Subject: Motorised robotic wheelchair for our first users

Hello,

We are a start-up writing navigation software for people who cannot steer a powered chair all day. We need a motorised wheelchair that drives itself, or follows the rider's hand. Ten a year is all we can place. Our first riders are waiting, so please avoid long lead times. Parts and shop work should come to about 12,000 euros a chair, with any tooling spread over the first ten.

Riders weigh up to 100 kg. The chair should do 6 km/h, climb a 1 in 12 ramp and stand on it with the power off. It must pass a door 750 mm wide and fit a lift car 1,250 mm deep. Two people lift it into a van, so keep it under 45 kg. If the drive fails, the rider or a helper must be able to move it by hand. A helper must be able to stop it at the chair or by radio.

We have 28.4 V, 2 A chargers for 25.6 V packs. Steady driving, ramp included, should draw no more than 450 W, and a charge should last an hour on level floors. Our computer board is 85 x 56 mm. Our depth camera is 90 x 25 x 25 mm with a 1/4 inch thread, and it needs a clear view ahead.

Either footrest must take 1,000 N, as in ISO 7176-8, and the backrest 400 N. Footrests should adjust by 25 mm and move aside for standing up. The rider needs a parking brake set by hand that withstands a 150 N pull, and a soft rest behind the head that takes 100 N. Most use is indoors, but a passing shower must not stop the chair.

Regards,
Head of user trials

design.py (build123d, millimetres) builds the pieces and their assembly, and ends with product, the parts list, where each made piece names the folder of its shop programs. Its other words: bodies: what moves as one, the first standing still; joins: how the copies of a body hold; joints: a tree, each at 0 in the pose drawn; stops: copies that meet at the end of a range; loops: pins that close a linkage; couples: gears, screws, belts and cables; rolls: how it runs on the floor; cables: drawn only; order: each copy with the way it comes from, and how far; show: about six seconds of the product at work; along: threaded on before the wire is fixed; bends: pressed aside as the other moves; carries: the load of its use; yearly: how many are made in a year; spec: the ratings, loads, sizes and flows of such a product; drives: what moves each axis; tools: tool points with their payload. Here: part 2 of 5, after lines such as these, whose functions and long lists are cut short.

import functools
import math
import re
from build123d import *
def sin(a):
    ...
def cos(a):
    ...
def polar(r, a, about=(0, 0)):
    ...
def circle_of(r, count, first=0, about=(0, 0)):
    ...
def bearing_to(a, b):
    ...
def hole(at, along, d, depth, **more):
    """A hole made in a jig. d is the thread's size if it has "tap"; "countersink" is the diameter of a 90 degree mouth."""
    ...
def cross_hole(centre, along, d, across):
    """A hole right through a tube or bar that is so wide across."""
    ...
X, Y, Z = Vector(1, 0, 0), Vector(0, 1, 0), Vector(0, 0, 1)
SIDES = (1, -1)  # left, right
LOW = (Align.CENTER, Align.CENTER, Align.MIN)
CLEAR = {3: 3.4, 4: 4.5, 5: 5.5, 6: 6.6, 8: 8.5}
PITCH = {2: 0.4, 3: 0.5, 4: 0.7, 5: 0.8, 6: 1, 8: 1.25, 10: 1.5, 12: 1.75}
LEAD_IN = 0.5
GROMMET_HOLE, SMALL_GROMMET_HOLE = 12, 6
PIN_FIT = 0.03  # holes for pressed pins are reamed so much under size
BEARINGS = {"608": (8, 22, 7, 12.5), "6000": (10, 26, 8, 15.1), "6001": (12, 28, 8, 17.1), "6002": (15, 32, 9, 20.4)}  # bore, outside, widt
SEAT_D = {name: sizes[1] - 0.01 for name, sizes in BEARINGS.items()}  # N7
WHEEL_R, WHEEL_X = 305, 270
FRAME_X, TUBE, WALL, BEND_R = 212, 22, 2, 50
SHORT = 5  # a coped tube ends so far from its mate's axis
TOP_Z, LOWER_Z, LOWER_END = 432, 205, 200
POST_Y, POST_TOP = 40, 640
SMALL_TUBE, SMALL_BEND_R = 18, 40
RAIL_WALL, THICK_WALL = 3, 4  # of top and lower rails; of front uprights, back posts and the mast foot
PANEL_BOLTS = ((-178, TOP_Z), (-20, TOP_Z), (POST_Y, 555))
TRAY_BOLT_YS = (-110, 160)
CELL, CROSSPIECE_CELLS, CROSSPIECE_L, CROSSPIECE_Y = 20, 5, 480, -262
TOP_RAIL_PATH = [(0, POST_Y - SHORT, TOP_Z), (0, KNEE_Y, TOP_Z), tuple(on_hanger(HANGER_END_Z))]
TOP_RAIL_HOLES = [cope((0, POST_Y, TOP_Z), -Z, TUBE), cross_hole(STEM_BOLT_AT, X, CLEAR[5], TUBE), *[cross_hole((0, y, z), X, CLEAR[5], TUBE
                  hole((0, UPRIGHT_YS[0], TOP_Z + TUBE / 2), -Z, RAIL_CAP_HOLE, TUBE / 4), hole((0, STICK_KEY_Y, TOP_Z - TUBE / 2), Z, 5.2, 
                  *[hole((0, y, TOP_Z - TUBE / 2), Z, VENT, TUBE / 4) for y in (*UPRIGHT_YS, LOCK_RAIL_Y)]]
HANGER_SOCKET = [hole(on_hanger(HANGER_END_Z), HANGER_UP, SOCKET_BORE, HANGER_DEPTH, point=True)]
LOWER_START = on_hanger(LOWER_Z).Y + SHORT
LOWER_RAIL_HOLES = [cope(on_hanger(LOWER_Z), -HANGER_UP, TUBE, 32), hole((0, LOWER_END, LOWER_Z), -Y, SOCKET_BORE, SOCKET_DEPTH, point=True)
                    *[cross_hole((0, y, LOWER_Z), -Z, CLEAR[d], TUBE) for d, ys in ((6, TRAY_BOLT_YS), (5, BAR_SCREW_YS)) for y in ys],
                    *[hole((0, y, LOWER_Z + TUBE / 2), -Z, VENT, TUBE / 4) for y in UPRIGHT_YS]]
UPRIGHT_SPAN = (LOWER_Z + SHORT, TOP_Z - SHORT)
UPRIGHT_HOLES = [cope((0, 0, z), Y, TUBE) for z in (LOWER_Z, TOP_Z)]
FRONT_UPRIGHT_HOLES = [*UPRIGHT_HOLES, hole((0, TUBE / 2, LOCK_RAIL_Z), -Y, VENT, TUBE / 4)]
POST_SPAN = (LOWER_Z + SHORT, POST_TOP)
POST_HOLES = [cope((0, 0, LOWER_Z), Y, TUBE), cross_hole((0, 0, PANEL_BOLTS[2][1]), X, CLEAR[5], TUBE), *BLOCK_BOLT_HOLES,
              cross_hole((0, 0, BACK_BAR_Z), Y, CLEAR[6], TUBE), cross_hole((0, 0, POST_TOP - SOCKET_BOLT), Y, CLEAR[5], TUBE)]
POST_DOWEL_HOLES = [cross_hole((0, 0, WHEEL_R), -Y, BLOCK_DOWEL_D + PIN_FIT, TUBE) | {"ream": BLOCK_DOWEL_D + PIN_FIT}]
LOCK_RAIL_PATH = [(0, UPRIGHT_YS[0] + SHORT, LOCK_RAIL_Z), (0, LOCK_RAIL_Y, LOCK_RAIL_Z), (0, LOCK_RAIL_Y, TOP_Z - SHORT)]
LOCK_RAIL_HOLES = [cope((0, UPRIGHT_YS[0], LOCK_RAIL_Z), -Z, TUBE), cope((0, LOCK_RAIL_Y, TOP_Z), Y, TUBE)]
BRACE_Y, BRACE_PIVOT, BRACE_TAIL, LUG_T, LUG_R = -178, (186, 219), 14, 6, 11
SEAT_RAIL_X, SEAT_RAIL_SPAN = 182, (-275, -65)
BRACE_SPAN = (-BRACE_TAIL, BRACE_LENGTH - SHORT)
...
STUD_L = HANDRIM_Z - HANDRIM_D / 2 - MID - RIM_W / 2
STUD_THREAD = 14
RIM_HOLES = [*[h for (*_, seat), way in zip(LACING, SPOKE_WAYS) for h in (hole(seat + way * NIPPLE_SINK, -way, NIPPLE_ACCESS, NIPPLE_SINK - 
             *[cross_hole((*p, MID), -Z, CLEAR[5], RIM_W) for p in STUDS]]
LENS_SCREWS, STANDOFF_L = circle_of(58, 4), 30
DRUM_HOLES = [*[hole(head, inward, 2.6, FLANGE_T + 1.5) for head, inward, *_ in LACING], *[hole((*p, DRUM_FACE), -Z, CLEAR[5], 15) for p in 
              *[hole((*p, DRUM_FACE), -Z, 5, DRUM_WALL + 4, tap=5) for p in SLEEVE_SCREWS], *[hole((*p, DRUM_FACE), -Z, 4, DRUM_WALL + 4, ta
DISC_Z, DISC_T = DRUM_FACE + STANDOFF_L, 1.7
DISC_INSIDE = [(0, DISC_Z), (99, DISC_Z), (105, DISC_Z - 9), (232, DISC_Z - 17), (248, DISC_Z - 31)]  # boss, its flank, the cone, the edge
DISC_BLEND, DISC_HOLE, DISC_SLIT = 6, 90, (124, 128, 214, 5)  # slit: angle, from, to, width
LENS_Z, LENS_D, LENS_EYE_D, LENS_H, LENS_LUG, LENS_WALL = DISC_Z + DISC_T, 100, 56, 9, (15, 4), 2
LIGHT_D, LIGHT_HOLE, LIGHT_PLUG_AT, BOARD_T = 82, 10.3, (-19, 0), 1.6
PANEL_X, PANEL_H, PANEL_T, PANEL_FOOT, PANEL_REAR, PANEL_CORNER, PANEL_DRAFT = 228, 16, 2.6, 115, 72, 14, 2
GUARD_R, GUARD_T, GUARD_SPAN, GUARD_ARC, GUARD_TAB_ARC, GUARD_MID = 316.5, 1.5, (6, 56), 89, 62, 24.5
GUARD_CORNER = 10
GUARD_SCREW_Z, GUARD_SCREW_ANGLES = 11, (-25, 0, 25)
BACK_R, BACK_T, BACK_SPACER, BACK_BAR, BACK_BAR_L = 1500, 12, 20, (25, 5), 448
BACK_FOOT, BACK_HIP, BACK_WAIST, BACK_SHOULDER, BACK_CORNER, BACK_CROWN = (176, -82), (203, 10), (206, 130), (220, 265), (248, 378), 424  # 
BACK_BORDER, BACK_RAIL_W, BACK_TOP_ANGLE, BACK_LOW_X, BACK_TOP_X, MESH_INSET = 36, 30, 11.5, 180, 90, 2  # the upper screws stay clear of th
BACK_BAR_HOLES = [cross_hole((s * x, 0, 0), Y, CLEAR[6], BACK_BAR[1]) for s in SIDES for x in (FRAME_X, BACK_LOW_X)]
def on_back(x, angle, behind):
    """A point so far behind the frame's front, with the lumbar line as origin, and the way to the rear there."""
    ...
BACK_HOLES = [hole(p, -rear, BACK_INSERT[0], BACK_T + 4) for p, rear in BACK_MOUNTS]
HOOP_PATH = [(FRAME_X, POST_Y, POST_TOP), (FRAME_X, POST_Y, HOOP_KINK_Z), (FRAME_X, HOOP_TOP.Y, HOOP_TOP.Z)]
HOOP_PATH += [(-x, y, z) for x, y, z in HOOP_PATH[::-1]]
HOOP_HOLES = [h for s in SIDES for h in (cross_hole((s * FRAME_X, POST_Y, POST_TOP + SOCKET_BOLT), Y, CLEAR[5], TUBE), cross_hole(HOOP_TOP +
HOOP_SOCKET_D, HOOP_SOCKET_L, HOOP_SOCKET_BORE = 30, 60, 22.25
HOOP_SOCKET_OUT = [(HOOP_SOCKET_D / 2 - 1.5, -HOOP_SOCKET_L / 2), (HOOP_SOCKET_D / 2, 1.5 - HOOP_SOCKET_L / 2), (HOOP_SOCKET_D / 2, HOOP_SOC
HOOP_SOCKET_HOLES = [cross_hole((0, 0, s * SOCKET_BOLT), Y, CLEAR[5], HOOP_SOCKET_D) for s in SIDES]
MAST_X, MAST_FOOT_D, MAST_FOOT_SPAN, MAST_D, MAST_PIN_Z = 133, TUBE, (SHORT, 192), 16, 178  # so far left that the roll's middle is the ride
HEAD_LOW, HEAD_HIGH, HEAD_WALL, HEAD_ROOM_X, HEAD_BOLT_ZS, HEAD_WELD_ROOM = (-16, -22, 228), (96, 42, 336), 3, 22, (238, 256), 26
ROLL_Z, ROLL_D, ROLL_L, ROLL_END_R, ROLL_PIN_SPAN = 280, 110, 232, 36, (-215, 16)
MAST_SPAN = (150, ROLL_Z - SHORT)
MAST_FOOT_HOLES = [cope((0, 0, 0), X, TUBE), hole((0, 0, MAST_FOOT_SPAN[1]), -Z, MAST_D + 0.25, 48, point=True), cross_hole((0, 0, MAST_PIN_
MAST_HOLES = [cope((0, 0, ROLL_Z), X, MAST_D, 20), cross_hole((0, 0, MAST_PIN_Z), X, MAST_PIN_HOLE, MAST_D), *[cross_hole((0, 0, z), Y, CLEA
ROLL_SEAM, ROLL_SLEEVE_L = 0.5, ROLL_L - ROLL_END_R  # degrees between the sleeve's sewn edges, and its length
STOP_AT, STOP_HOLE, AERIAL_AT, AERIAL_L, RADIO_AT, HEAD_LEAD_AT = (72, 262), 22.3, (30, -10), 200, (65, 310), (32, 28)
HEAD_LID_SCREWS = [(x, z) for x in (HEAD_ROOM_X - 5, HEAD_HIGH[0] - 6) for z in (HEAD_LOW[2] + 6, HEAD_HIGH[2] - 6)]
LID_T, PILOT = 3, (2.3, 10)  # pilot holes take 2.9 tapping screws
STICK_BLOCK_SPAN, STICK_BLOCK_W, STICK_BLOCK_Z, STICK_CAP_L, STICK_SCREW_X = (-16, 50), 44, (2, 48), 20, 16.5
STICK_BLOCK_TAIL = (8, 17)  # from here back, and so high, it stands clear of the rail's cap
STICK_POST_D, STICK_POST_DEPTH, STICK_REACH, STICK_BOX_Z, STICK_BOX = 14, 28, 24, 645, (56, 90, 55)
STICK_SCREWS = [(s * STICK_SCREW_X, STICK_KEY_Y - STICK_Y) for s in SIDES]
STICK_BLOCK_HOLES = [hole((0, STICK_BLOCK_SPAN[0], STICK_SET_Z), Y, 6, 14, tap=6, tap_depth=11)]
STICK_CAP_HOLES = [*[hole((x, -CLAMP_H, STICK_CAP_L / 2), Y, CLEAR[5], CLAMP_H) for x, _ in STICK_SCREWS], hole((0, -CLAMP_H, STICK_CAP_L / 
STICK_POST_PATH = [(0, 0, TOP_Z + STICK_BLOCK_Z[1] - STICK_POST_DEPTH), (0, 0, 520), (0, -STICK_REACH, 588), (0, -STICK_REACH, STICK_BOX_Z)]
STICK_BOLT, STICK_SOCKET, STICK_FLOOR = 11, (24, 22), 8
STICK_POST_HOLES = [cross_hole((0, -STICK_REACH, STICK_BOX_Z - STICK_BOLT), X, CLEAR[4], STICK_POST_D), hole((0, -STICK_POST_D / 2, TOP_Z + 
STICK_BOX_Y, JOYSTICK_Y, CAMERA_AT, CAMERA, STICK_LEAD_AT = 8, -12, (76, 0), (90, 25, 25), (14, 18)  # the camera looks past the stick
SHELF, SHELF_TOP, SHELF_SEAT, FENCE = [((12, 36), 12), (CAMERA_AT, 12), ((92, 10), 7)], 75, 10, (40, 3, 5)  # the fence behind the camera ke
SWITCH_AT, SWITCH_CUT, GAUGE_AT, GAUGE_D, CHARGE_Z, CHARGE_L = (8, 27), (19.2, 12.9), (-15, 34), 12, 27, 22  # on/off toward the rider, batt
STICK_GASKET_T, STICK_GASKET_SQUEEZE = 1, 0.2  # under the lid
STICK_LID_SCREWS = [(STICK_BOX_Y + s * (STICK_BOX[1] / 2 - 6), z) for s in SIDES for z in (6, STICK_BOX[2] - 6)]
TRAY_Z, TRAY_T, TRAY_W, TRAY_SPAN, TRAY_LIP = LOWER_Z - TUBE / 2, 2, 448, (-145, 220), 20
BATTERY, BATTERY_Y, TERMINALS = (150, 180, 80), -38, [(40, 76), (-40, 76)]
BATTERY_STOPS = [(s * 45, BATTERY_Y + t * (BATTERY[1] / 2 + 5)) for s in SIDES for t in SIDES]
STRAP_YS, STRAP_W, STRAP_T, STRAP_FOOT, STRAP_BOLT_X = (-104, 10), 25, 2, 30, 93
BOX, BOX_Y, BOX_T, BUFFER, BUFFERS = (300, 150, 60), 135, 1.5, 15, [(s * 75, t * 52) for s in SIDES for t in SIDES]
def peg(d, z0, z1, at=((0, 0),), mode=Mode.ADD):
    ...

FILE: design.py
def bore(d, z0, z1, at=((0, 0),), lead_in=False):
    """Upright holes from z0 to z1, with a lead-in at z0 if asked."""
    peg(d, z0, z1, at, Mode.SUBTRACT)
    if lead_in:
        with Locations(*[Plane((x, y, z0), z_dir=(0, 0, z1 - z0)) for x, y in at]):
            Cone(d / 2 + LEAD_IN, d / 2, LEAD_IN, align=LOW, mode=Mode.SUBTRACT)


def drill(holes):
    cutters = []
    for h in holes:
        r, depth = h["d"] / 2, h["depth"]
        side = [(h["countersink"] / 2, 0), (r, h["countersink"] / 2 - r)] if "countersink" in h else [(r, 0)]
        if "tap_depth" in h:
            side += [(r, h["tap_depth"]), (r - h.get("pitch", PITCH[h["tap"]]) / 2, h["tap_depth"])]
        side += [(side[-1][0], depth), (0, depth + (r * cos(59) / sin(59) if h.get("point") else 0)), (0, 0)]
        cutters.append(Plane(h["at"], z_dir=h["along"]) * Solid.revolve(Face(Wire.make_polygon([(u, 0, z) for u, z in side])), 360, Axis.Z))
    if cutters:
        add(cutters, mode=Mode.SUBTRACT)


def block(low, high, mode=Mode.ADD):
    with Locations(tuple(map(min, low, high))):
        Box(*(abs(b - a) for a, b in zip(low, high)), align=Align.MIN, mode=mode)


def turn(outside, inside=(), groove=None):
    """Revolves a profile of (radius, z) about z: the outside runs up, the inside back down. groove: diameter, from, to."""
    with BuildSketch(Plane.XZ) as section:
        Polygon(*outside, *(inside or [(0, outside[-1][1]), (0, outside[0][1])]), align=None)
        if groove:
            with Locations((groove[0] / 2, groove[1])):
                Rectangle(50, groove[2] - groove[1], align=Align.MIN, mode=Mode.SUBTRACT)
    revolve(section.sketch, Axis.Z)


def sector(inner, outer, z0, z1, start, arc, mode=Mode.ADD):
    """So many degrees of a ring."""
    with BuildSketch(Plane.XZ.rotated((0, 0, start))) as section:
        with Locations((inner, z0)):
            Rectangle(outer - inner, z1 - z0, align=Align.MIN)
    revolve(section.sketch, Axis.Z, arc, mode=mode)


def plain_bore(d, outside):
    return [(d / 2, outside[-1][1]), (d / 2, outside[0][1])]


def hull(circles):
    """The outline that a band takes round circles, each (centre, radius)."""
    spots = []
    for a, ra in circles:
        for b, rb in circles:
            if math.dist(a, b) > abs(ra - rb):
                out = bearing_to(a, b) - math.degrees(math.acos((ra - rb) / math.dist(a, b)))
                if all((c[0] - a[0]) * cos(out) + (c[1] - a[1]) * sin(out) + rc <= ra + 1e-6 for c, rc in circles):
                    spots.append((out % 360, polar(ra, out, a), polar(rb, out, b), b, rb))
    spots.sort()
    with BuildSketch() as outline:
        with BuildLine():
            for (out, start, end, centre, r), (after, following, *_) in zip(spots, spots[1:] + spots[:1]):
                Line(start, end)
                ThreePointArc(end, polar(r, out + (after - out) % 360 / 2, centre), following)
        make_face()
    return outline.sketch


def rounded(corners):
    """An outline through corners, each (x, y, radius)."""
    with BuildSketch() as outline:
        Polygon(*[(x, y) for x, y, _ in corners], align=None)
        for x, y, r in corners:
            if r:
                fillet(outline.vertices().sort_by_distance((x, y, 0))[0], r)
    return outline.sketch


def folded(points, thickness, radius):
    """The section of a strip that is bent along points on its middle, with that inside radius."""
    with BuildSketch() as section:
        with BuildLine():
            FilletPolyline(*points, radius=radius + thickness / 2)
        trace(line_width=thickness)
    return section.sketch


def straight_tube(d, span, holes=(), wall=WALL):
    with BuildPart() as tube:
        peg(d, *span)
        bore(d - 2 * wall, *span)
        drill(holes)
    return tube.part


def bent_tube(d, points, radius, holes, wall=WALL):
    with BuildPart() as tube:
        with BuildLine() as path:
            FilletPolyline(*points, radius=radius)
        with BuildSketch(Plane(points[0], z_dir=Vector(points[1]) - Vector(points[0]))):
            Circle(d / 2)
            if wall:
                Circle(d / 2 - wall, mode=Mode.SUBTRACT)
        sweep(path=path.wire())
        drill(holes)
    return tube.part


def turned(outside, inside=(), holes=(), groove=None):
    with BuildPart() as piece:
        turn(outside, inside, groove)
        drill(holes)
    return piece.part


def plate(outline, thickness, holes=()):
    with BuildPart() as piece:
        extrude(outline, amount=thickness, dir=Z)
        drill(holes)
    return piece.part


def cap_outline(width, d):
    """A cap that two screws draw against a tube."""
    with BuildSketch() as outline:
        with Locations((0, -CLAMP_GAP / 2)):
            Rectangle(width, CLAMP_H - CLAMP_GAP / 2, align=(Align.CENTER, Align.MAX))
        Circle(d / 2, mode=Mode.SUBTRACT)
    return outline.sketch


def flank(module, teeth, low, high, backlash):
    """Points (radius, angle from the tooth's middle) up one 20 degree involute flank."""
    base, involute = module * teeth / 2 * cos(20), lambda a: math.degrees(math.tan(a) - a)
    half = 90 / teeth - math.degrees(backlash / (module * teeth)) + involute(math.radians(20))
    radii = [max(low, base) + (high - max(low, base)) * (k / 5) ** 1.5 for k in range(6)]
    return [(low, half)] * (low < base) + [(r, half - involute(math.acos(min(base / r, 1)))) for r in radii]


def toothed(module, teeth, low, high, backlash=BACKLASH):
    """A wheel's outline between two radii, with a tooth on +x."""
    side, pitch, edges = flank(module, teeth, low, high, backlash), 360 / teeth, []
    for a in (k * pitch for k in range(teeth)):
        up, down = [Vector(polar(r, a - t)) for r, t in side], [Vector(polar(r, a + t)) for r, t in side[::-1]]
        edges += [Edge.make_spline(up[-6:]), Edge.make_three_point_arc(up[-1], polar(high, a), down[0]), Edge.make_spline(down[:6]),
                  Edge.make_three_point_arc(down[-1], polar(low, a + pitch / 2), polar(low, a + pitch - side[0][1]))]
        if len(side) > 6:
            edges += [Edge.make_line(*up[:2]), Edge.make_line(*down[-2:])]
    return Face(Wire(edges))


def cut_teeth(module, teeth, face):
    with BuildSketch(Plane.XY.offset(face[0])) as gaps:
        Circle(module * (teeth / 2 + 2))
        add(toothed(module, teeth, module * (teeth / 2 - 1.25), module * (teeth / 2 + 1.1)), mode=Mode.SUBTRACT)
    extrude(gaps.sketch, amount=face[1] - face[0], dir=Z, mode=Mode.SUBTRACT)


# ======== frame

def make_top_rail():
    """Runs forward from the back post and bends down into the footrest hanger."""
    return bent_tube(TUBE, TOP_RAIL_PATH, BEND_R, TOP_RAIL_HOLES + HANGER_SOCKET, RAIL_WALL)


def make_lower_rail():
    with BuildPart() as rail:
        with BuildSketch(Plane((0, LOWER_START, LOWER_Z), z_dir=Y)):
            Circle(TUBE / 2)
            Circle(TUBE / 2 - RAIL_WALL, mode=Mode.SUBTRACT)
        extrude(amount=LOWER_END - LOWER_START)
        drill(LOWER_RAIL_HOLES)
    return rail.part


def make_upright():
    return straight_tube(TUBE, UPRIGHT_SPAN, UPRIGHT_HOLES)


def make_front_upright():
    return straight_tube(TUBE, UPRIGHT_SPAN, FRONT_UPRIGHT_HOLES, THICK_WALL)


def make_back_post():
    return straight_tube(TUBE, POST_SPAN, POST_HOLES + POST_DOWEL_HOLES, THICK_WALL)


def make_lock_rail():
    return bent_tube(SMALL_TUBE, LOCK_RAIL_PATH, SMALL_BEND_R, LOCK_RAIL_HOLES)


def make_caster_housing():
    return turned(HOUSING_OUT, HOUSING_IN)


def caster_lug_outline():
    with BuildSketch() as outline:
        with Locations((SHORT, 0)):
            Rectangle(CASTER_X - FRAME_X - 2 * SHORT, CASTER_LUG_W, align=(Align.MIN, Align.CENTER))
        Circle(TUBE / 2, mode=Mode.SUBTRACT)
        with Locations((CASTER_X - FRAME_X, 0)):
            Circle(HOUSING_D / 2, mode=Mode.SUBTRACT)
    return outline.sketch


def make_caster_lug():
    """Fills the gap between upright and caster housing."""
    return plate(caster_lug_outline(), CASTER_LUG_H)


def brace_lug_outline():
    pivot = (BRACE_PIVOT[0] - FRAME_X, BRACE_PIVOT[1] - LOWER_Z)
    with BuildSketch() as outline:
        add(hull([(pivot, LUG_R), ((0, 0), TUBE / 2 - 2)]))
        Circle(TUBE / 2, mode=Mode.SUBTRACT)
        with Locations(pivot):
            Circle(CLEAR[6] / 2, mode=Mode.SUBTRACT)
    return outline.sketch


def make_brace_lug():
    return plate(brace_lug_outline(), LUG_T)


def make_cross_brace():
    return straight_tube(TUBE, BRACE_SPAN, BRACE_HOLES)


def make_seat_rail():
    return straight_tube(TUBE, SEAT_RAIL_SPAN)


def rail_clamp_outline():
    with BuildSketch() as outline:
        with Locations((0, CLAMP_GAP)):
            Rectangle(CLAMP_L, CLAMP_H - CLAMP_GAP, align=(Align.CENTER, Align.MIN))
        with GridLocations(FRAME_X - SEAT_RAIL_X, 0, 2, 1):
            Circle(TUBE / 2, mode=Mode.SUBTRACT)
    return outline.sketch


def make_rail_clamp():
    """Half of a clamp that ties a seat rail to its top rail, and so locks the cross brace open."""
    return plate(rail_clamp_outline(), CLAMP_W, CLAMP_HOLES)


def make_seat_bearer():
    with BuildPart() as bearer:
        Box(BEARER_L, BEARER, BEARER)
        fillet(bearer.edges().filter_by(Axis.X), WALL)
        Box(BEARER_L, BEARER - 2 * WALL, BEARER - 2 * WALL, mode=Mode.SUBTRACT)
        drill(BEARER_HOLES)
    return bearer.part


def profile_section(cells):
    """Outline and voids of a slotted profile so many cells wide."""
    notch, half = [*[(-u, v) for u, v in SLOT], *SLOT[::-1]], cells * CELL / 2
    middles = [CELL * (k + 0.5) - half for k in range(cells)]
    outline = [(-half, -CELL / 2), *[(m + u, v - CELL / 2) for m in middles for u, v in notch], (half, -CELL / 2), *[(half - v, u) for u, v in notch]]
    outline += [(-u, -v) for u, v in outline]
    voids = [[(m + CELL / 2 + s * VOID[0] / 2, t * VOID[1] / 2) for s, t in ((-1, -1), (1, -1), (1, 1), (-1, 1))] for m in middles[:-1]]
    return outline, voids + [circle_of(CORE / 2, 8, 22.5, (m, 0)) for m in middles]


def slotted_profile(cells):
    outline, voids = profile_section(cells)
    with BuildPart() as bar:
        with BuildSketch():
            Polygon(*outline, align=None)
            for void in voids:
                Polygon(*void, align=None, mode=Mode.SUBTRACT)
        extrude(amount=CROSSPIECE_L / 2, both=True)
        drill(CLAMP_BAR_HOLES if cells == 1 else [])
    return bar.part


def make_crosspiece():
    return slotted_profile(CROSSPIECE_CELLS)


def make_clamp_bar():
    return slotted_profile(1)


def make_anti_tip_arm():
    return bent_tube(SMALL_TUBE, TIP_PATH, BEND_R, TIP_HOLES)


def make_anti_tip_roller():
    return turned(ROLLER_OUT, plain_bore(ROLLER_BORE, ROLLER_OUT))


# ======== seat and backrest

def seat_outline(inset=0):
    with BuildSketch() as outline:
        with Locations((0, (SEAT_FRONT + SEAT_REAR) / 2)):
            Rectangle(SEAT_W - 2 * inset, SEAT_REAR - SEAT_FRONT - 2 * inset)
        fillet(outline.vertices().group_by(Axis.Y)[0], SEAT_FRONT_R - inset)
        fillet(outline.vertices().group_by(Axis.Y)[-1], SEAT_REAR_R - inset)
    return outline.sketch


def cushion(inset, low):
    with BuildPart() as pad:
        with BuildSketch(Plane.XY.offset(low)):
            add(seat_outline(inset))
        extrude(amount=FOAM_H + CLOTH - inset - low)
        fillet(pad.edges().group_by(Axis.Z)[-1], FOAM_EDGE_R + CLOTH - inset)
    return pad.part


def make_seat_pan():
    return plate(seat_outline(CLOTH), PAN_T, PAN_HOLES + [hole((*p, PAN_T), -Z, PAN_VENT, PAN_T) for p in PAN_VENTS])


def make_cushion():
    return cushion(CLOTH, 0)


def make_cushion_cover():
    """Stretched over the foam and down round the edge of the pan."""
    with BuildPart() as cover:
        add(cushion(0, -PAN_T))
        add(cushion(CLOTH, -PAN_T), mode=Mode.SUBTRACT)
    return cover.part


def back_outline(inset):
    """The backrest laid flat: an arched top, flaring sides and a narrow foot."""
    foot, hip, waist, shoulder, tip = BACK_FOOT, BACK_HIP, BACK_WAIST, BACK_SHOULDER, BACK_CORNER
    with BuildSketch() as outline:
        with BuildLine():
            upper = ThreePointArc(waist, shoulder, tip)
            lower = TangentArc(waist, hip, tangent=-(upper % 0))
            TangentArc(hip, foot, tangent=lower % 1)
            mirror(about=Plane.YZ)
            ThreePointArc(tip, (0, BACK_CROWN), (-tip[0], tip[1]))
            Line(foot, (-foot[0], foot[1]))
        make_face()
        if inset:
            offset(amount=-inset, kind=Kind.INTERSECTION)
    return outline.sketch


def back_frame_blank():
    with BuildSketch() as windows:
        add(back_outline(BACK_BORDER))
        with Locations((0, math.radians(BACK_TOP_ANGLE) * BACK_R)):
            Rectangle(4 * BACK_CORNER[0], BACK_RAIL_W, mode=Mode.SUBTRACT)
    with BuildSketch() as blank:
        add(back_outline(0))
        fillet([v for v in blank.vertices() if v.Y < BACK_FOOT[1] + 1 or v.Y > BACK_CORNER[1] - 1], 6)
        add(windows.sketch, mode=Mode.SUBTRACT)
    return blank.sketch


def back_mesh_blank():
    with BuildSketch() as blank:
        add(back_outline(MESH_INSET))
        fillet([v for v in blank.vertices() if v.Y < BACK_FOOT[1] + 5 or v.Y > BACK_CORNER[1] - 5], 6 - MESH_INSET)
    return blank.sketch


def bent_to_back(blank, front, rear):
    """The blank bent to the backrest's arc, from front to rear behind the frame's face."""
    def wrapped(wire, behind):
        edges = []
        for edge in wire.order_edges():
            flat = [edge.position_at(k / 8) for k in range(9)]
            edges.append(Edge.make_spline([on_back(p.X, math.degrees(p.Y / (BACK_R - (front + rear) / 2)), behind)[0] for p in flat]))
        return Wire(edges)

    def prism(wire):
        return Shell.make_loft([wrapped(wire, front - 5), wrapped(wire, rear + 5)], ruled=True)

    face = blank.face()
    with BuildPart() as sheet:
        with BuildSketch(Plane.YZ):
            with Locations((BACK_R, 0)):
                Circle(BACK_R - front)
                Circle(BACK_R - rear, mode=Mode.SUBTRACT)
            with Locations((-BACK_T, BACK_FOOT[1] - 20)):
                Rectangle(200, BACK_CROWN - BACK_FOOT[1] + 40, align=Align.MIN, mode=Mode.INTERSECT)
        extrude(amount=BACK_CORNER[0] + 20, both=True)
    parts = sheet.part.solid().split(prism(face.outer_wire()), Keep.ALL)
    piece = min(parts, key=lambda s: s.bounding_box().size.X)
    for window in face.inner_wires():
        piece = max(piece.split(prism(window), Keep.ALL), key=lambda s: s.bounding_box().size.X)
    return piece


def make_back_frame():
    with BuildPart() as frame:
        add(bent_to_back(back_frame_blank(), 0, BACK_T))
        drill(BACK_HOLES)
    return frame.part


def make_back_mesh():
    with BuildPart() as mesh:
        add(bent_to_back(back_mesh_blank(), -CLOTH, 0))
    return mesh.part


def make_back_bar():
    with BuildPart() as bar:
        Box(BACK_BAR_L, BACK_BAR[1], BACK_BAR[0])
        drill(BACK_BAR_HOLES)
    return bar.part


def make_hoop():
    return bent_tube(TUBE, HOOP_PATH, BEND_R, HOOP_HOLES)


def make_hoop_socket():
    return turned(HOOP_SOCKET_OUT, plain_bore(HOOP_SOCKET_BORE, HOOP_SOCKET_OUT), HOOP_SOCKET_HOLES)


# ======== side panels and mudguards

def panel_outline(grow):
    with BuildSketch() as outline:
        Circle(GUARD_R + GUARD_T + grow)
        with Locations((PANEL_REAR + grow, PANEL_FOOT + PANEL_T - grow)):
            Rectangle(2 * GUARD_R, GUARD_R, align=(Align.MAX, Align.MIN), mode=Mode.INTERSECT)
        fillet(outline.vertices(), PANEL_CORNER + grow)
    return outline.sketch


def panel_body(wall, height):
    """What fills the panel (no wall), or the panel's outside. The flange meets the mudguard at its inner edge."""
    with BuildPart() as body:
        for z in (PANEL_T - wall, height):
            with BuildSketch(Plane.XY.offset(z)):
                add(panel_outline(wall + (z - GUARD_SPAN[0]) * sin(PANEL_DRAFT)))
        loft(ruled=True)
        fillet(body.edges().group_by(Axis.Z)[0], 2 + wall)
    return body.part


def panel_holes(side):
    flange = [Vector(side * cos(90 + GUARD_MID + a), sin(90 + GUARD_MID + a), 0) for a in GUARD_SCREW_ANGLES]
    return [*[hole((side * y, z - WHEEL_R, 0), Z, CLEAR[5], PANEL_T + 3) for y, z in PANEL_BOLTS], *[hole(out * (GUARD_R + 5) + Z * GUARD_SCREW_Z, -out, CLEAR[4], 8) for out in flange]]


def side_panel(side):
    with BuildPart() as panel:
        add(panel_body(PANEL_T, PANEL_H))
        add(panel_body(0, PANEL_H + 1), mode=Mode.SUBTRACT)
        if side < 0:
            mirror(about=Plane.YZ, mode=Mode.REPLACE)
        drill(panel_holes(side))
    return panel.part


def make_left_panel():
    return side_panel(1)


def make_right_panel():
    return side_panel(-1)


def make_mudguard():
    """A rolled strip; the tab along its middle lies inside the panel's flange."""
    with BuildPart() as guard:
        for arc, z0, z1 in ((GUARD_ARC, PANEL_H + 0.5, GUARD_SPAN[1]), (GUARD_TAB_ARC, GUARD_SPAN[0], PANEL_H + 0.5)):
            with BuildSketch(Plane.XZ.rotated((0, 0, 90 - arc / 2))):
                with Locations((GUARD_R, z0)):
                    Rectangle(GUARD_T, z1 - z0, align=Align.MIN)
            revolve(axis=Axis.Z, revolution_arc=arc)
        fillet(guard.edges().filter_by(GeomType.LINE).group_by(Axis.Z)[-1], GUARD_CORNER)
        drill([cross_hole((*polar(GUARD_R, 90 + a), GUARD_SCREW_Z), polar(1, 90 + a), CLEAR[4], 6) for a in GUARD_SCREW_ANGLES])
    return guard.part


# ======== casters and footrests

def fork_leg_outline():
    """One leg seen from the side, from the crown's top down."""
    with BuildSketch() as leg:
        add(hull([((s * (FORK_W / 2 - 8), -FORK_NECK), 8) for s in SIDES] + [((TRAIL, -FORK_DROP), FORK_EYE_R)]))
        Rectangle(FORK_W, FORK_NECK, align=(Align.CENTER, Align.MAX))
    return leg.sketch


def make_fork_leg():
    return plate(fork_leg_outline(), FORK_T, FORK_LEG_HOLES)


def fork_crown_outline():
    with BuildSketch() as outline:
        Rectangle(FORK_GAP, FORK_W)
        Circle(CROWN_HOLE / 2, mode=Mode.SUBTRACT)
    return outline.sketch


def make_fork_crown():
    return plate(fork_crown_outline(), CROWN_T)


def make_caster_stem():
    with BuildPart() as stem:
        turn(STEM_OUT)
        for s in SIDES:
            block((s * STEM_FLATS / 2, -STEM_HEAD_D, STEM_HEAD_Z), (s * STEM_HEAD_D, STEM_HEAD_D, -CROWN_T), Mode.SUBTRACT)
    return stem.part


def make_stem_spacer():
    return turned(STEM_SPACER_OUT, plain_bore(STEM_SPACER_BORE, STEM_SPACER_OUT))


def caster_windows():
    with BuildSketch() as windows:
        Circle(CASTER_WINDOW[1])
        Circle(CASTER_WINDOW[0], mode=Mode.SUBTRACT)
        with PolarLocations(CASTER_RIM_R / 2, CASTER_SPOKES):
            Rectangle(CASTER_RIM_R, CASTER_SPOKE_W, mode=Mode.SUBTRACT)
        fillet(windows.vertices(), CASTER_WINDOW_R)
    return windows.sketch


def make_caster_wheel():
    with BuildPart() as wheel:
        turn(CASTER_OUT, CASTER_IN, (2 * (CASTER_RIM_R - CASTER_GROOVE[0]), -CASTER_GROOVE[1] / 2, CASTER_GROOVE[1] / 2))
        extrude(caster_windows(), amount=CASTER_HUB_W, both=True, mode=Mode.SUBTRACT)
    return wheel.part


def make_foot_stem():
    return turned(FOOT_STEM_OUT, holes=FOOT_STEM_HOLES)


def make_foot_pin():
    return turned(FOOT_PIN_OUT)


def foot_slots():
    with BuildSketch() as slots:
        for k, (x0, x1) in enumerate(FOOT_SLOTS):
            with Locations((x0, FOOT_REAR - (k + 1) * (FOOT_SLOT_W + FOOT_RIB))):
                RectangleRounded(x1 - x0, FOOT_SLOT_W, FOOT_CORNER, align=Align.MIN)
    return slots.sketch


def footplate(side):
    """Down, the lug above the pin and the heel below it bear on the stem from either side; folded up, the heel's top does."""
    r = FOOT_KNUCKLE_R
    with BuildPart() as tread:
        extrude(Plane.XY.offset(FOOT_LOW) * rounded(FOOT_EDGE), amount=FOOT_T, dir=Z)
        fillet(tread.edges().group_by(Axis.Z)[-1], FOOT_EDGE_R)
        extrude(Plane.XY.offset(FOOT_LOW) * rounded(FOOT_TREAD), amount=FOOT_T, dir=Z, mode=Mode.INTERSECT)
        extrude(Plane.XY.offset(-r) * rounded(FOOT_BOSS), amount=2 * r, dir=Z)
        fillet(tread.edges().group_by(Axis.Z)[-1].sort_by(Axis.X)[0], r)
        extrude(Plane.XY.offset(r) * rounded(FOOT_LUG_CORNERS), amount=FOOT_LUG[2] - r, dir=Z)
        extrude(Plane.XY.offset(FOOT_LOW) * foot_slots(), amount=FOOT_T - FOOT_SKIN, dir=Z, mode=Mode.SUBTRACT)
        drill(FOOT_EYES)
        if side < 0:
            mirror(about=Plane.YZ, mode=Mode.REPLACE)
    return tread.part


def make_left_footplate():
    return footplate(1)


def make_right_footplate():
    return footplate(-1)


# ======== parking lock

def make_lock_clamp():
    """Half of a clamp on the lock rail."""
    return plate(cap_outline(LOCK_CLAMP_W, SMALL_TUBE), LOCK_CLAMP_L, LOCK_CLAMP_HOLES)


def lock_plate_outline():
    """The curved slots let the tips of the link's two pivots pass."""
    with BuildSketch() as outline:
        add(hull([((0, 0), 11), (LOCK_ARM_PIVOT, 11), *[(p, 7.5) for p in LOCK_BOLTS + LOCK_STOPS], (LOCK_B, LOCK_W / 2)]))
        for centre, tip, swing in (((0, 0), LOCK_B, LOCK_SWING), (LOCK_ARM_PIVOT, LOCK_C, LOCK_ARM_SWING)):
            SlotArc(Edge.make_three_point_arc(*[polar(math.dist(centre, tip), bearing_to(centre, tip) + swing * k / 2, centre) for k in range(3)]), PIVOT_TIP_ROOM, mode=Mode.SUBTRACT)
    return outline.sketch


def make_lock_plate():
    return plate(lock_plate_outline(), LOCK_PLATE_T, LOCK_PLATE_HOLES)


def make_lock_lever():
    """Cranked outward, so that its grip stands in line with the tyre."""
    with BuildPart() as lever:
        extrude(Plane.YZ * folded(LEVER_MIDDLE, LOCK_T, LEVER_BEND_R), amount=LOCK_W, both=True)
        extrude(hull([(LOCK_B, LOCK_W / 2), ((0, 2 * LEVER_TOP), LOCK_W / 2)]), amount=LEVER_TOP, both=True, mode=Mode.INTERSECT)
        drill(LEVER_HOLES)
    return lever.part


def lock_link_outline():
    return hull([((0, 0), LOCK_W / 2), ((LOCK_LINK, 0), LOCK_W / 2)])


def make_lock_link():
    return plate(lock_link_outline(), LOCK_T, LINK_HOLES)


def lock_arm_outline():
    return hull([(LOCK_ARM_PIVOT, 9), (LOCK_C, 7), (SHOE_AT, 7.5)])


def make_lock_arm():
    return plate(lock_arm_outline(), LOCK_T, ARM_HOLES)


def make_lock_shoe():
    return turned(SHOE_OUT)


def make_lock_pivot():
    with BuildPart() as pivot:
        turn(PIVOT_OUT)
        with Locations((0, 0, PIVOT_L + PIVOT_HEAD[1])):
            Box(2 * PIVOT_HEAD[0], PIVOT_SLOT[0], 2 * PIVOT_SLOT[1], mode=Mode.SUBTRACT)
    return pivot.part


def make_lock_grip():
    with BuildPart() as grip:
        with BuildSketch():
            RectangleRounded(*GRIP_SIZE[:2], 5)
        extrude(amount=GRIP_SIZE[2])
        fillet(grip.edges().group_by(Axis.Z)[-1], 3)
        Box(LOCK_W + GRIP_ROOM, LOCK_T + GRIP_ROOM, GRIP_DEPTH, align=LOW, mode=Mode.SUBTRACT)
    return grip.part


# ======== hub drive, fixed half

def axle_block_outline():
    with BuildSketch() as outline:
        add(hull([((0, 0), BLOCK_NOSE), *[(p, BLOCK_H / 2 - abs(p[1])) for p in TORQUE_PINS], *[((3 - BLOCK_BACK, s * (BLOCK_H / 2 - 3.5)), 3) for s in SIDES]]))
    return outline.sketch

def make_axle_block():
    """Sits on the front of the back post: the 12 mm axle receiver, and two holes that take the drive's torque."""
    with BuildPart() as receiver:
        extrude(axle_block_outline(), amount=BLOCK_L, dir=-Z)
        bore(AXLE_D, 0, -BLOCK_L, lead_in=True)
        bore(TORQUE_PIN_D + 0.1, 0, -BLOCK_PIN_DEPTH, TORQUE_PINS, lead_in=True)
        drill([cross_hole((-POST_Y, 0, FRAME_X - UNIT_X), Y, TUBE, BLOCK_H + 2), *BLOCK_HOLES, BLOCK_DOWEL_HOLE])
    return receiver.part


def make_fixed_plate():
    """Its step and the partition's wall make a labyrinth with the drum's lip."""
    with BuildPart() as carrier:
        peg(PLATE_D, 0, PLATE_RIM)
        peg(SPIGOT_D, PLATE_RIM, PLATE_T)
        bore(AXLE_D, PLATE_T, 0, lead_in=True)
        for centre, name, lip in PLATE_SEATS:
            bore(SEAT_D[name], 0, BEARINGS[name][2], [centre], lead_in=True)
            bore(lip, 0, PLATE_T, [centre])
        bore(MOTOR_HOLE, 0, PLATE_T, [MOTOR_AT])
        bore(MOTOR_SLACK, 0, PLATE_T, MOTOR_SCREWS)
        bore(MOTOR_COUNTERBORE[0], PLATE_T, PLATE_T - MOTOR_COUNTERBORE[1], MOTOR_SCREWS)
        bore(TORQUE_PIN_D - PIN_FIT, 0, PLATE_T, TORQUE_PINS, lead_in=True)
        bore(DOWEL_D - PIN_FIT, 0, PLATE_T, COVER_DOWELS + CARRIER_DOWELS, lead_in=True)
        bore(4, 0, PLATE_T, COVER_SCREWS + PARTITION_SCREWS + CARRIER_SCREWS)
        for centre, d in PLATE_POCKETS:
            bore(d, PLATE_T, PLATE_WEB, [centre])
    return carrier.part


def cover_outline():
    return hull([(c, r + COVER_WALL) for c, r in COVER_POCKETS] + [(p, 5.5) for p in COVER_SCREWS + COVER_DOWELS])


def cover_boss_outline():
    with BuildSketch() as outline:
        with Locations(FIRST_AT):
            Circle(BEARINGS["6000"][1] / 2 + 2.5)
    return outline.sketch


def make_gear_cover():
    with BuildPart() as cover:
        extrude(cover_outline(), amount=COVER_H, dir=-Z)
        extrude(cover_boss_outline(), amount=COVER_BOSS_H, dir=-Z)
        for centre, r in COVER_POCKETS:
            bore(2 * r, 0, -COVER_ROOM, [centre])
        bore(SEAT_D["6000"], -COVER_ROOM, SHAFT_START, [FIRST_AT], lead_in=True)
        bore(PLATE_SEATS[0][2], SHAFT_START, SHAFT_START - 1, [FIRST_AT])
        bore(SECOND_ROOM[0], -COVER_ROOM, SECOND_ROOM[1], [SECOND_AT])
        bore(CLEAR[4], 0, -COVER_H, COVER_SCREWS)
        bore(DOWEL_D + 0.03, 0, -COVER_H, COVER_DOWELS, lead_in=True)
    return cover.part


def make_pinion_carrier():
    """Holds a bearing close behind the second pinion; its +x points to the first shaft."""
    with BuildPart() as carrier:
        turn(CARRIER_OUT, CARRIER_IN)
        bore(CARRIER_WINDOW[0], PLATE_T, CARRIER_WINDOW[1], [(math.dist(FIRST_AT, SECOND_AT), 0)])
        bore(CLEAR[4], PLATE_T, CARRIER_FLANGE, [polar(CARRIER_SCREW_R, a) for a in CARRIER_SCREW_ANGLES])
        bore(DOWEL_D + PIN_FIT, PLATE_T, CARRIER_FLANGE, [polar(CARRIER_SCREW_R, a) for a in CARRIER_DOWEL_ANGLES], lead_in=True)
    return carrier.part


def make_axle():
    """Hollow, for the hub light's lead."""
    return turned(AXLE_OUT, plain_bore(AXLE_BORE, AXLE_OUT), AXLE_HOLES, AXLE_GROOVE)


def key_outline(width=KEY_W):
    with BuildSketch() as outline:
        SlotOverall(KEY_L, width, rotation=90)
    return outline.sketch


def pulley_keyseat(shaft):
    """The floor of a pulley's keyseat, on +y of a shaft of that diameter."""
    width, depth, _ = PULLEY_KEYS[shaft]
    return Plane((0, shaft / 2 - depth, PULLEY_KEY_Z), x_dir=X, z_dir=Y) * key_outline(width)


def make_first_shaft():
    with BuildPart() as shaft:
        turn(FIRST_OUT)
        cut_teeth(FIRST_MODULE, FIRST_TEETH, FIRST_FACE)
        block((5 - FLAT, -5, SHAFT_END - PULLEY_HUB_L), (6, 5, SHAFT_END), Mode.SUBTRACT)
        extrude(pulley_keyseat(10), amount=KEY_W, dir=Y, mode=Mode.SUBTRACT)
    return shaft.part


def make_second_shaft():
    with BuildPart() as shaft:
        turn(SECOND_OUT, groove=SECOND_GROOVE)
        cut_teeth(RING_MODULE, SECOND_TEETH, SECOND_FACE)
        extrude(Plane((6 - KEY_DEPTH, 0, KEY_Z), x_dir=Y, z_dir=X) * key_outline(), amount=KEY_W, mode=Mode.SUBTRACT)
    return shaft.part


def make_gear():
    with BuildPart() as gear:
        turn(GEAR_OUT)
        cut_teeth(FIRST_MODULE, GEAR_TEETH, GEAR_FACE)
        bore(GEAR_BORE, 0, GEAR_FACE[0], lead_in=True)
        block((0, -KEY_W / 2, GEAR_FACE[0]), (KEYWAY_TOP, KEY_W / 2, 0), Mode.SUBTRACT)
        drill(GEAR_HOLES)
    return gear.part


def make_partition():
    """Keeps the ring gear's grease off the belt."""
    with BuildPart() as cup:
        peg(SPIGOT_D, PLATE_T, PARTITION_TOP)
        bore(SPIGOT_D - 2 * PARTITION_WALL, PLATE_T, PARTITION_TOP - PARTITION_WALL)
        peg(14, PLATE_T, PARTITION_TOP, PARTITION_SCREWS)
        bore(CLEAR[4], PLATE_T, PARTITION_TOP, PARTITION_SCREWS)
        bore(SLEEVE_D + 2, PARTITION_TOP, PLATE_T, lead_in=True)
        bore(CARRIER_D + 1, PARTITION_TOP, PLATE_T, [SECOND_AT], lead_in=True)
    return cup.part


def encoder_plate_outline():
    with BuildSketch() as outline:
        Circle(BRAKE_D / 2 + 0.5)
        Circle(6, mode=Mode.SUBTRACT)
        with Locations(*BRAKE_SCREWS):
            Circle(CLEAR[3] / 2, mode=Mode.SUBTRACT)
    return outline.sketch


def make_encoder_plate():
    return plate(encoder_plate_outline(), ENCODER_PLATE_T, ENCODER_PLATE_HOLES)


def cap_notch(width):
    """Seen along y: from the cap's rim up round the brake's lead."""
    return Plane.XZ * rounded([(-width / 2, 0, 0), (width / 2, 0, 0), *[(s * width / 2, CAP_OUTLETS[0] + width / 2, 0.45 * width) for s in SIDES]])


def make_motor_cap():
    with BuildPart() as cap:
        peg(CAP_D, 0, CAP_L)
        fillet(cap.edges().group_by(Axis.Z)[-1], 3)
        peg(MOTOR_D + 2, 0, CAP_FLANGE)
        block((-7, -CAP_PAD, 0), (7, 0, CAP_L - 4))
        bore(CAP_D - 2 * CAP_WALL, 0, CAP_L - CAP_WALL - 1, lead_in=True)
        bore(CLEAR[3], 0, CAP_FLANGE, CAP_SCREWS)
        block((-5, CAP_WALL - CAP_PAD, 0), (5, 0, CAP_L - 6), Mode.SUBTRACT)
        extrude(cap_notch(CAP_NOTCH), amount=CAP_D, dir=-Y, mode=Mode.SUBTRACT)
        block((-CAP_NOTCH_ROOM / 2, -CAP_D, 0), (CAP_NOTCH_ROOM / 2, -CAP_PAD, CAP_FLANGE), Mode.SUBTRACT)
        drill([hole((0, 0, CAP_OUTLETS[1]), -Y, SMALL_GROMMET_HOLE, CAP_D)])
        middle = RELEASE_ANGLE - RELEASE_SWING / 2
        with BuildSketch(Plane((0, 0, RELEASE_Z), x_dir=polar(1, middle + 90), z_dir=polar(1, middle))):
            SlotOverall(*RELEASE_SLOT)
        extrude(amount=CAP_D, mode=Mode.SUBTRACT)
    return cap.part


def make_lever_boot():
    """Grips the brake lever and turns with it, over the slot in the motor cap."""
    r = CAP_D / 2 + 0.1
    with BuildPart() as boot:
        sector(r, r + BOOT_T, RELEASE_Z - BOOT_H / 2, RELEASE_Z + BOOT_H / 2, RELEASE_ANGLE - BOOT_ARC / 2, BOOT_ARC)
        with Locations(Plane((*polar(r + BOOT_T / 2, RELEASE_ANGLE), RELEASE_Z), z_dir=polar(1, RELEASE_ANGLE))):
            Cylinder(BOOT_NECK[0] / 2, BOOT_NECK[1], align=LOW)
        drill([hole((*polar(r + BOOT_T + BOOT_NECK[1], RELEASE_ANGLE), RELEASE_Z), polar(-1, RELEASE_ANGLE), 4 - PIN_FIT, BOOT_NECK[1] + 2 * BOOT_T)])
    return boot.part


# ======== hub drive, turning half

def make_hub_drum():
    return turned(DRUM_OUT, DRUM_IN, DRUM_HOLES, DRUM_WAIST)


def make_hub_sleeve():
    return turned(SLEEVE_OUT, SLEEVE_IN, SLEEVE_HOLES)


RING_GAPS = (RING_MODULE, RING_TEETH, RING_TIP, RING_MODULE * (RING_TEETH / 2 + 1.25), -BACKLASH)


def make_ring_gear():
    with BuildPart() as ring:
        turn(RING_OUT)
        extrude(Plane.XY.offset(RING_FACE[0]) * toothed(*RING_GAPS), amount=RING_FACE[1] - RING_FACE[0], dir=Z, mode=Mode.SUBTRACT)
        drill(RING_HOLES)
    return ring.part


def make_rim():
    with BuildPart() as rim:
        with BuildSketch(Plane.XZ.shift_origin((0, 0, MID))):
            Polygon(*RIM_SECTION, align=None)
            Polygon(*RIM_ROOM, align=None, mode=Mode.SUBTRACT)
        revolve(axis=Axis.Z)
        drill(RIM_HOLES)
    return rim.part


def make_handrim():
    with BuildPart() as hoop:
        Torus(HANDRIM_R, HANDRIM_D / 2)
        Torus(HANDRIM_R, HANDRIM_D / 2 - HANDRIM_WALL, mode=Mode.SUBTRACT)
    return hoop.part


def make_handrim_stud():
    with BuildPart() as stud:
        peg(STUD_D, 0, STUD_L)
        drill([hole((0, 0, 0), Z, 5, STUD_THREAD + 4, tap=5, tap_depth=STUD_THREAD)])
    return stud.part


def disc_body(wall, foot):
    """What fills the disc cover (no wall), or its outside, down to foot."""
    (r0, z0), (r1, z1) = DISC_INSIDE[-2:]
    edge = (r1 + (r1 - r0) * 2, z1 + (z1 - z0) * 2)
    with BuildPart() as body:
        with BuildSketch(Plane.XZ) as section:
            Polygon(*[(-r, z) for r, z in (edge, *DISC_INSIDE[-2:0:-1])][::-1], edge, *DISC_INSIDE[-2:0:-1], align=None)
            fillet([v for v in section.vertices() if abs(v.X) < r1], DISC_BLEND)
            if wall:
                offset(amount=wall)
            with Locations((0, foot)):
                Rectangle(2 * r1, DISC_Z, align=Align.MIN, mode=Mode.INTERSECT)
        revolve(axis=Axis.Z)
    return body.part


def disc_slit():
    with BuildSketch() as slit:
        with Locations(polar((DISC_SLIT[1] + DISC_SLIT[2]) / 2, DISC_SLIT[0])):
            SlotCenterToCenter(DISC_SLIT[2] - DISC_SLIT[1], DISC_SLIT[3], rotation=DISC_SLIT[0])
    return slit.sketch


def make_disc_cover():
    with BuildPart() as disc:
        add(disc_body(DISC_T, DISC_INSIDE[-1][1]))
        add(disc_body(0, DISC_INSIDE[-1][1] - 1), mode=Mode.SUBTRACT)
        bore(DISC_HOLE, 0, LENS_Z)
        bore(CLEAR[4], 0, LENS_Z, LENS_SCREWS)
        extrude(disc_slit(), amount=LENS_Z, mode=Mode.SUBTRACT)
    return disc.part


def make_hub_lens():
    """A raised ring round a shallow eye, on four lugs."""
    with BuildPart() as lens:
        peg(LENS_D, 0, LENS_H)
        bore(LENS_EYE_D, LENS_H, LENS_H - 3)
        fillet(lens.edges().group_by(Axis.Z)[-1], 2.5)
        with BuildSketch():
            for p in LENS_SCREWS:
                add(hull([(p, LENS_LUG[0] / 2), ((0.75 * p[0], 0.75 * p[1]), LENS_LUG[0] / 2)]))
        extrude(amount=LENS_LUG[1], dir=Z)
        bore(DISC_HOLE - 4, 0, LENS_H - 3 - LENS_WALL)
        bore(CLEAR[4], 0, LENS_LUG[1], LENS_SCREWS)
    return lens.part


def make_light_board():
    with BuildPart() as board:
        peg(LIGHT_D, 0, BOARD_T)
        bore(LIGHT_HOLE, 0, BOARD_T)
    return board.part


# ======== mast and front post

def make_mast_foot():
    return straight_tube(MAST_FOOT_D, MAST_FOOT_SPAN, MAST_FOOT_HOLES, THICK_WALL)


def make_mast():
    return straight_tube(MAST_D, MAST_SPAN, MAST_HOLES)


def make_roll_pin():
    """Welded across the mast's top."""
    return straight_tube(MAST_D, ROLL_PIN_SPAN)


def roll_body(inset, foot=0):
    with BuildPart() as body:
        peg(ROLL_D - 2 * inset, foot, ROLL_L - inset)
        fillet(body.edges().group_by(Axis.Z)[-1], ROLL_END_R - inset)
    return body.part


def make_roll():
    with BuildPart() as foam:
        add(roll_body(CLOTH, CLOTH))
        bore(MAST_D, 0, ROLL_L)
    return foam.part


def make_roll_cover():
    """A flat panel, wrapped round and sewn along the underside."""
    with BuildPart() as cover:
        sector(ROLL_D / 2 - CLOTH, ROLL_D / 2, 0, ROLL_SLEEVE_L, ROLL_SEAM / 2, 360 - ROLL_SEAM)
    return cover.part


def make_roll_cap():
    """Sewn to the cover's end."""
    with BuildPart() as cap:
        add(roll_body(0))
        add(roll_body(CLOTH), mode=Mode.SUBTRACT)
        split(bisect_by=Plane.XY.offset(ROLL_SLEEVE_L))
    return cap.part


def roll_end_outline():
    with BuildSketch() as outline:
        Circle(ROLL_D / 2 - CLOTH)
        Circle(MAST_D / 2 + 0.5, mode=Mode.SUBTRACT)
    return outline.sketch


def make_roll_end():
    return plate(roll_end_outline(), CLOTH)


def make_mast_head():
    """Box for the stop button and the radio. It goes onto mast and roll pin from the front, and bears none of the roll's load."""
    (x0, y0, z0), (x1, y1, z1) = HEAD_LOW, HEAD_HIGH
    with BuildPart() as head:
        block(HEAD_LOW, HEAD_HIGH)
        fillet(head.edges().filter_by(Axis.Y), 6)
        chamfer(head.faces().sort_by(Axis.Y)[0].edges(), 2)
        block((HEAD_ROOM_X, y0 + HEAD_WALL, z0 + HEAD_WALL), (x1 - HEAD_WALL, y1, z1 - HEAD_WALL), Mode.SUBTRACT)
        for x, z in HEAD_LID_SCREWS[2:]:
            block((x - 4, y0 + HEAD_WALL, z - 4), (x + 4, y1, z + 4))
        seat = hull([((0, y), MAST_D / 2 + 0.15) for y in (0.15, y1)])
        extrude(Plane.XY.offset(z0) * seat, amount=ROLL_Z - z0, dir=Z, mode=Mode.SUBTRACT)
        extrude(Plane((x0, 0, ROLL_Z), x_dir=-Z, z_dir=X) * seat, amount=ROLL_PIN_SPAN[1] + 1 - x0, dir=X, mode=Mode.SUBTRACT)
        bore(6.5, z1, z1 - HEAD_WALL, [AERIAL_AT])
        bore(GROMMET_HOLE, z0, z0 + HEAD_WALL, [HEAD_LEAD_AT])
        drill([hole((0, -HEAD_WELD_ROOM / 2, MAST_SPAN[1]), Y, HEAD_WELD_ROOM, y1 - y0), hole((STOP_AT[0], y0, STOP_AT[1]), Y, STOP_HOLE, HEAD_WALL),
               *[hole((0, y0, z), Y, CLEAR[5], -y0) for z in HEAD_BOLT_ZS],
               *[hole((x, y1, z), -Y, *PILOT) for x, z in HEAD_LID_SCREWS]])
    return head.part


def lid_outline(low, high, corner_r, screws):
    with BuildSketch() as outline:
        with Locations(low):
            RectangleRounded(high[0] - low[0], high[1] - low[1], corner_r, align=Align.MIN)
        with Locations(*screws):
            Circle(CLEAR[3] / 2, mode=Mode.SUBTRACT)
    return outline.sketch


def head_lid_outline():
    return lid_outline(HEAD_LOW[::2], HEAD_HIGH[::2], 6, HEAD_LID_SCREWS)


def make_head_lid():
    return plate(head_lid_outline(), LID_T)


def make_head_gasket():
    return plate(head_lid_outline(), STICK_GASKET_T)


def post_block_outline():
    with BuildSketch() as outline:
        with Locations((0, sum(STICK_BLOCK_SPAN) / 2)):
            RectangleRounded(STICK_BLOCK_W, STICK_BLOCK_SPAN[1] - STICK_BLOCK_SPAN[0], 4)
    return outline.sketch


def make_post_block():
    with BuildPart() as saddle:
        extrude(Plane.XY.offset(STICK_BLOCK_Z[0]) * post_block_outline(), amount=STICK_BLOCK_Z[1] - STICK_BLOCK_Z[0])
        block((-STICK_BLOCK_W, STICK_BLOCK_TAIL[0], 0), (STICK_BLOCK_W, STICK_BLOCK_SPAN[1], STICK_BLOCK_TAIL[1]), Mode.SUBTRACT)
        bore(STICK_POST_D + 0.25, STICK_BLOCK_Z[1], STICK_BLOCK_Z[1] - STICK_POST_DEPTH, lead_in=True)
        drill([hole((0, STICK_BLOCK_SPAN[0], 0), Y, TUBE, STICK_BLOCK_SPAN[1] - STICK_BLOCK_SPAN[0]), *STICK_BLOCK_HOLES,
               *[hole((*p, STICK_BLOCK_Z[0]), Z, 5, 18, tap=5, tap_depth=14) for p in STICK_SCREWS]])
    return saddle.part


def make_post_cap():
    return plate(cap_outline(STICK_BLOCK_W, TUBE), STICK_CAP_L, STICK_CAP_HOLES)


def make_front_post():
    return bent_tube(STICK_POST_D, STICK_POST_PATH, SMALL_BEND_R, STICK_POST_HOLES, wall=0)


def make_stick_housing():
    """Open on the inboard side, with a socket for the post below and a shelf for the camera."""
    w, l, h = STICK_BOX
    y0, y1 = STICK_BOX_Y - l / 2, STICK_BOX_Y + l / 2
    with BuildPart() as housing:
        block((-w / 2, y0, 0), (w / 2, y1, h))
        fillet(housing.edges().filter_by(Axis.X), 6)
        chamfer(housing.faces().sort_by(Axis.X)[0].edges(), 2)
        block((HEAD_WALL - w / 2, y0 + HEAD_WALL, HEAD_WALL), (w / 2, y1 - HEAD_WALL, h - HEAD_WALL), Mode.SUBTRACT)
        for y, z in STICK_LID_SCREWS:
            block((HEAD_WALL - w / 2, y - 4, z - 4), (w / 2, y + 4, z + 4))
        block((HEAD_WALL - w / 2, y0 + HEAD_WALL, HEAD_WALL), (w / 2, STICK_LEAD_AT[1] - GROMMET_HOLE, STICK_FLOOR))
        extrude(Plane.XY.offset(h) * hull(SHELF), amount=SHELF_TOP - h, dir=Z)
        with Locations((CAMERA_AT[0], CAMERA_AT[1] + CAMERA[1] / 2 + 0.2, SHELF_TOP)):
            Box(*FENCE, align=(Align.CENTER, Align.MIN, Align.MIN))
        peg(STICK_SOCKET[0], STICK_FLOOR, -STICK_SOCKET[1])
        bore(STICK_POST_D + 0.3, -STICK_SOCKET[1], 0, lead_in=True)
        bore(STOP_HOLE, h, h - HEAD_WALL, [(0, JOYSTICK_Y)])
        bore(GAUGE_D + 0.3, h, h - HEAD_WALL, [GAUGE_AT])
        bore(CLEAR[6], h, SHELF_TOP, [CAMERA_AT])
        bore(17, h, SHELF_TOP - SHELF_SEAT, [CAMERA_AT])
        bore(GROMMET_HOLE, 0, HEAD_WALL, [STICK_LEAD_AT])
        with Locations((SWITCH_AT[0], y1, SWITCH_AT[1])):
            Box(SWITCH_CUT[0], 2 * HEAD_WALL, SWITCH_CUT[1], mode=Mode.SUBTRACT)
        drill([cross_hole((0, 0, -STICK_BOLT), X, CLEAR[4], STICK_SOCKET[0]), hole((-w / 2, STICK_LEAD_AT[1], CHARGE_Z), X, STOP_HOLE, HEAD_WALL),
               *[hole((w / 2, y, z), -X, *PILOT) for y, z in STICK_LID_SCREWS]])
    return housing.part


def stick_lid_outline():
    return lid_outline((STICK_BOX_Y - STICK_BOX[1] / 2, 0), (STICK_BOX_Y + STICK_BOX[1] / 2, STICK_BOX[2] - 0.5), 6, STICK_LID_SCREWS)


def make_stick_lid():
    return plate(stick_lid_outline(), LID_T)


def make_stick_gasket():
    return plate(stick_lid_outline(), STICK_GASKET_T)


# ======== tray and control box

TRAY_HOLES = [(CLEAR[6], [(s * FRAME_X, y) for s in SIDES for y in TRAY_BOLT_YS]), (CLEAR[5], [(s * STRAP_BOLT_X, y) for y in STRAP_YS for s in SIDES]), (CLEAR[4], [(x, BOX_Y + y) for x, y in BUFFERS]),
              (CLEAR[5], BATTERY_STOPS), (50, [(s * 160, y) for s in SIDES for y in (-70, -10, 50, 110)] + [(0, -80), (0, -10)] + [(s * 32, BOX_Y + t * 32) for s in SIDES for t in SIDES])]
TRAY_MIDDLE = [(TRAY_SPAN[0] + TRAY_T / 2, -TRAY_LIP), (TRAY_SPAN[0] + TRAY_T / 2, -TRAY_T / 2), (TRAY_SPAN[1] - TRAY_T / 2, -TRAY_T / 2), (TRAY_SPAN[1] - TRAY_T / 2, -TRAY_LIP)]
STRAP_MIDDLE = [(BATTERY[0] / 2 + STRAP_T + STRAP_FOOT, STRAP_T / 2), (BATTERY[0] / 2 + STRAP_T / 2, STRAP_T / 2), (BATTERY[0] / 2 + STRAP_T / 2, BATTERY[2] + STRAP_T / 2)]
STRAP_MIDDLE = [(-x, z) for x, z in STRAP_MIDDLE] + STRAP_MIDDLE[::-1]
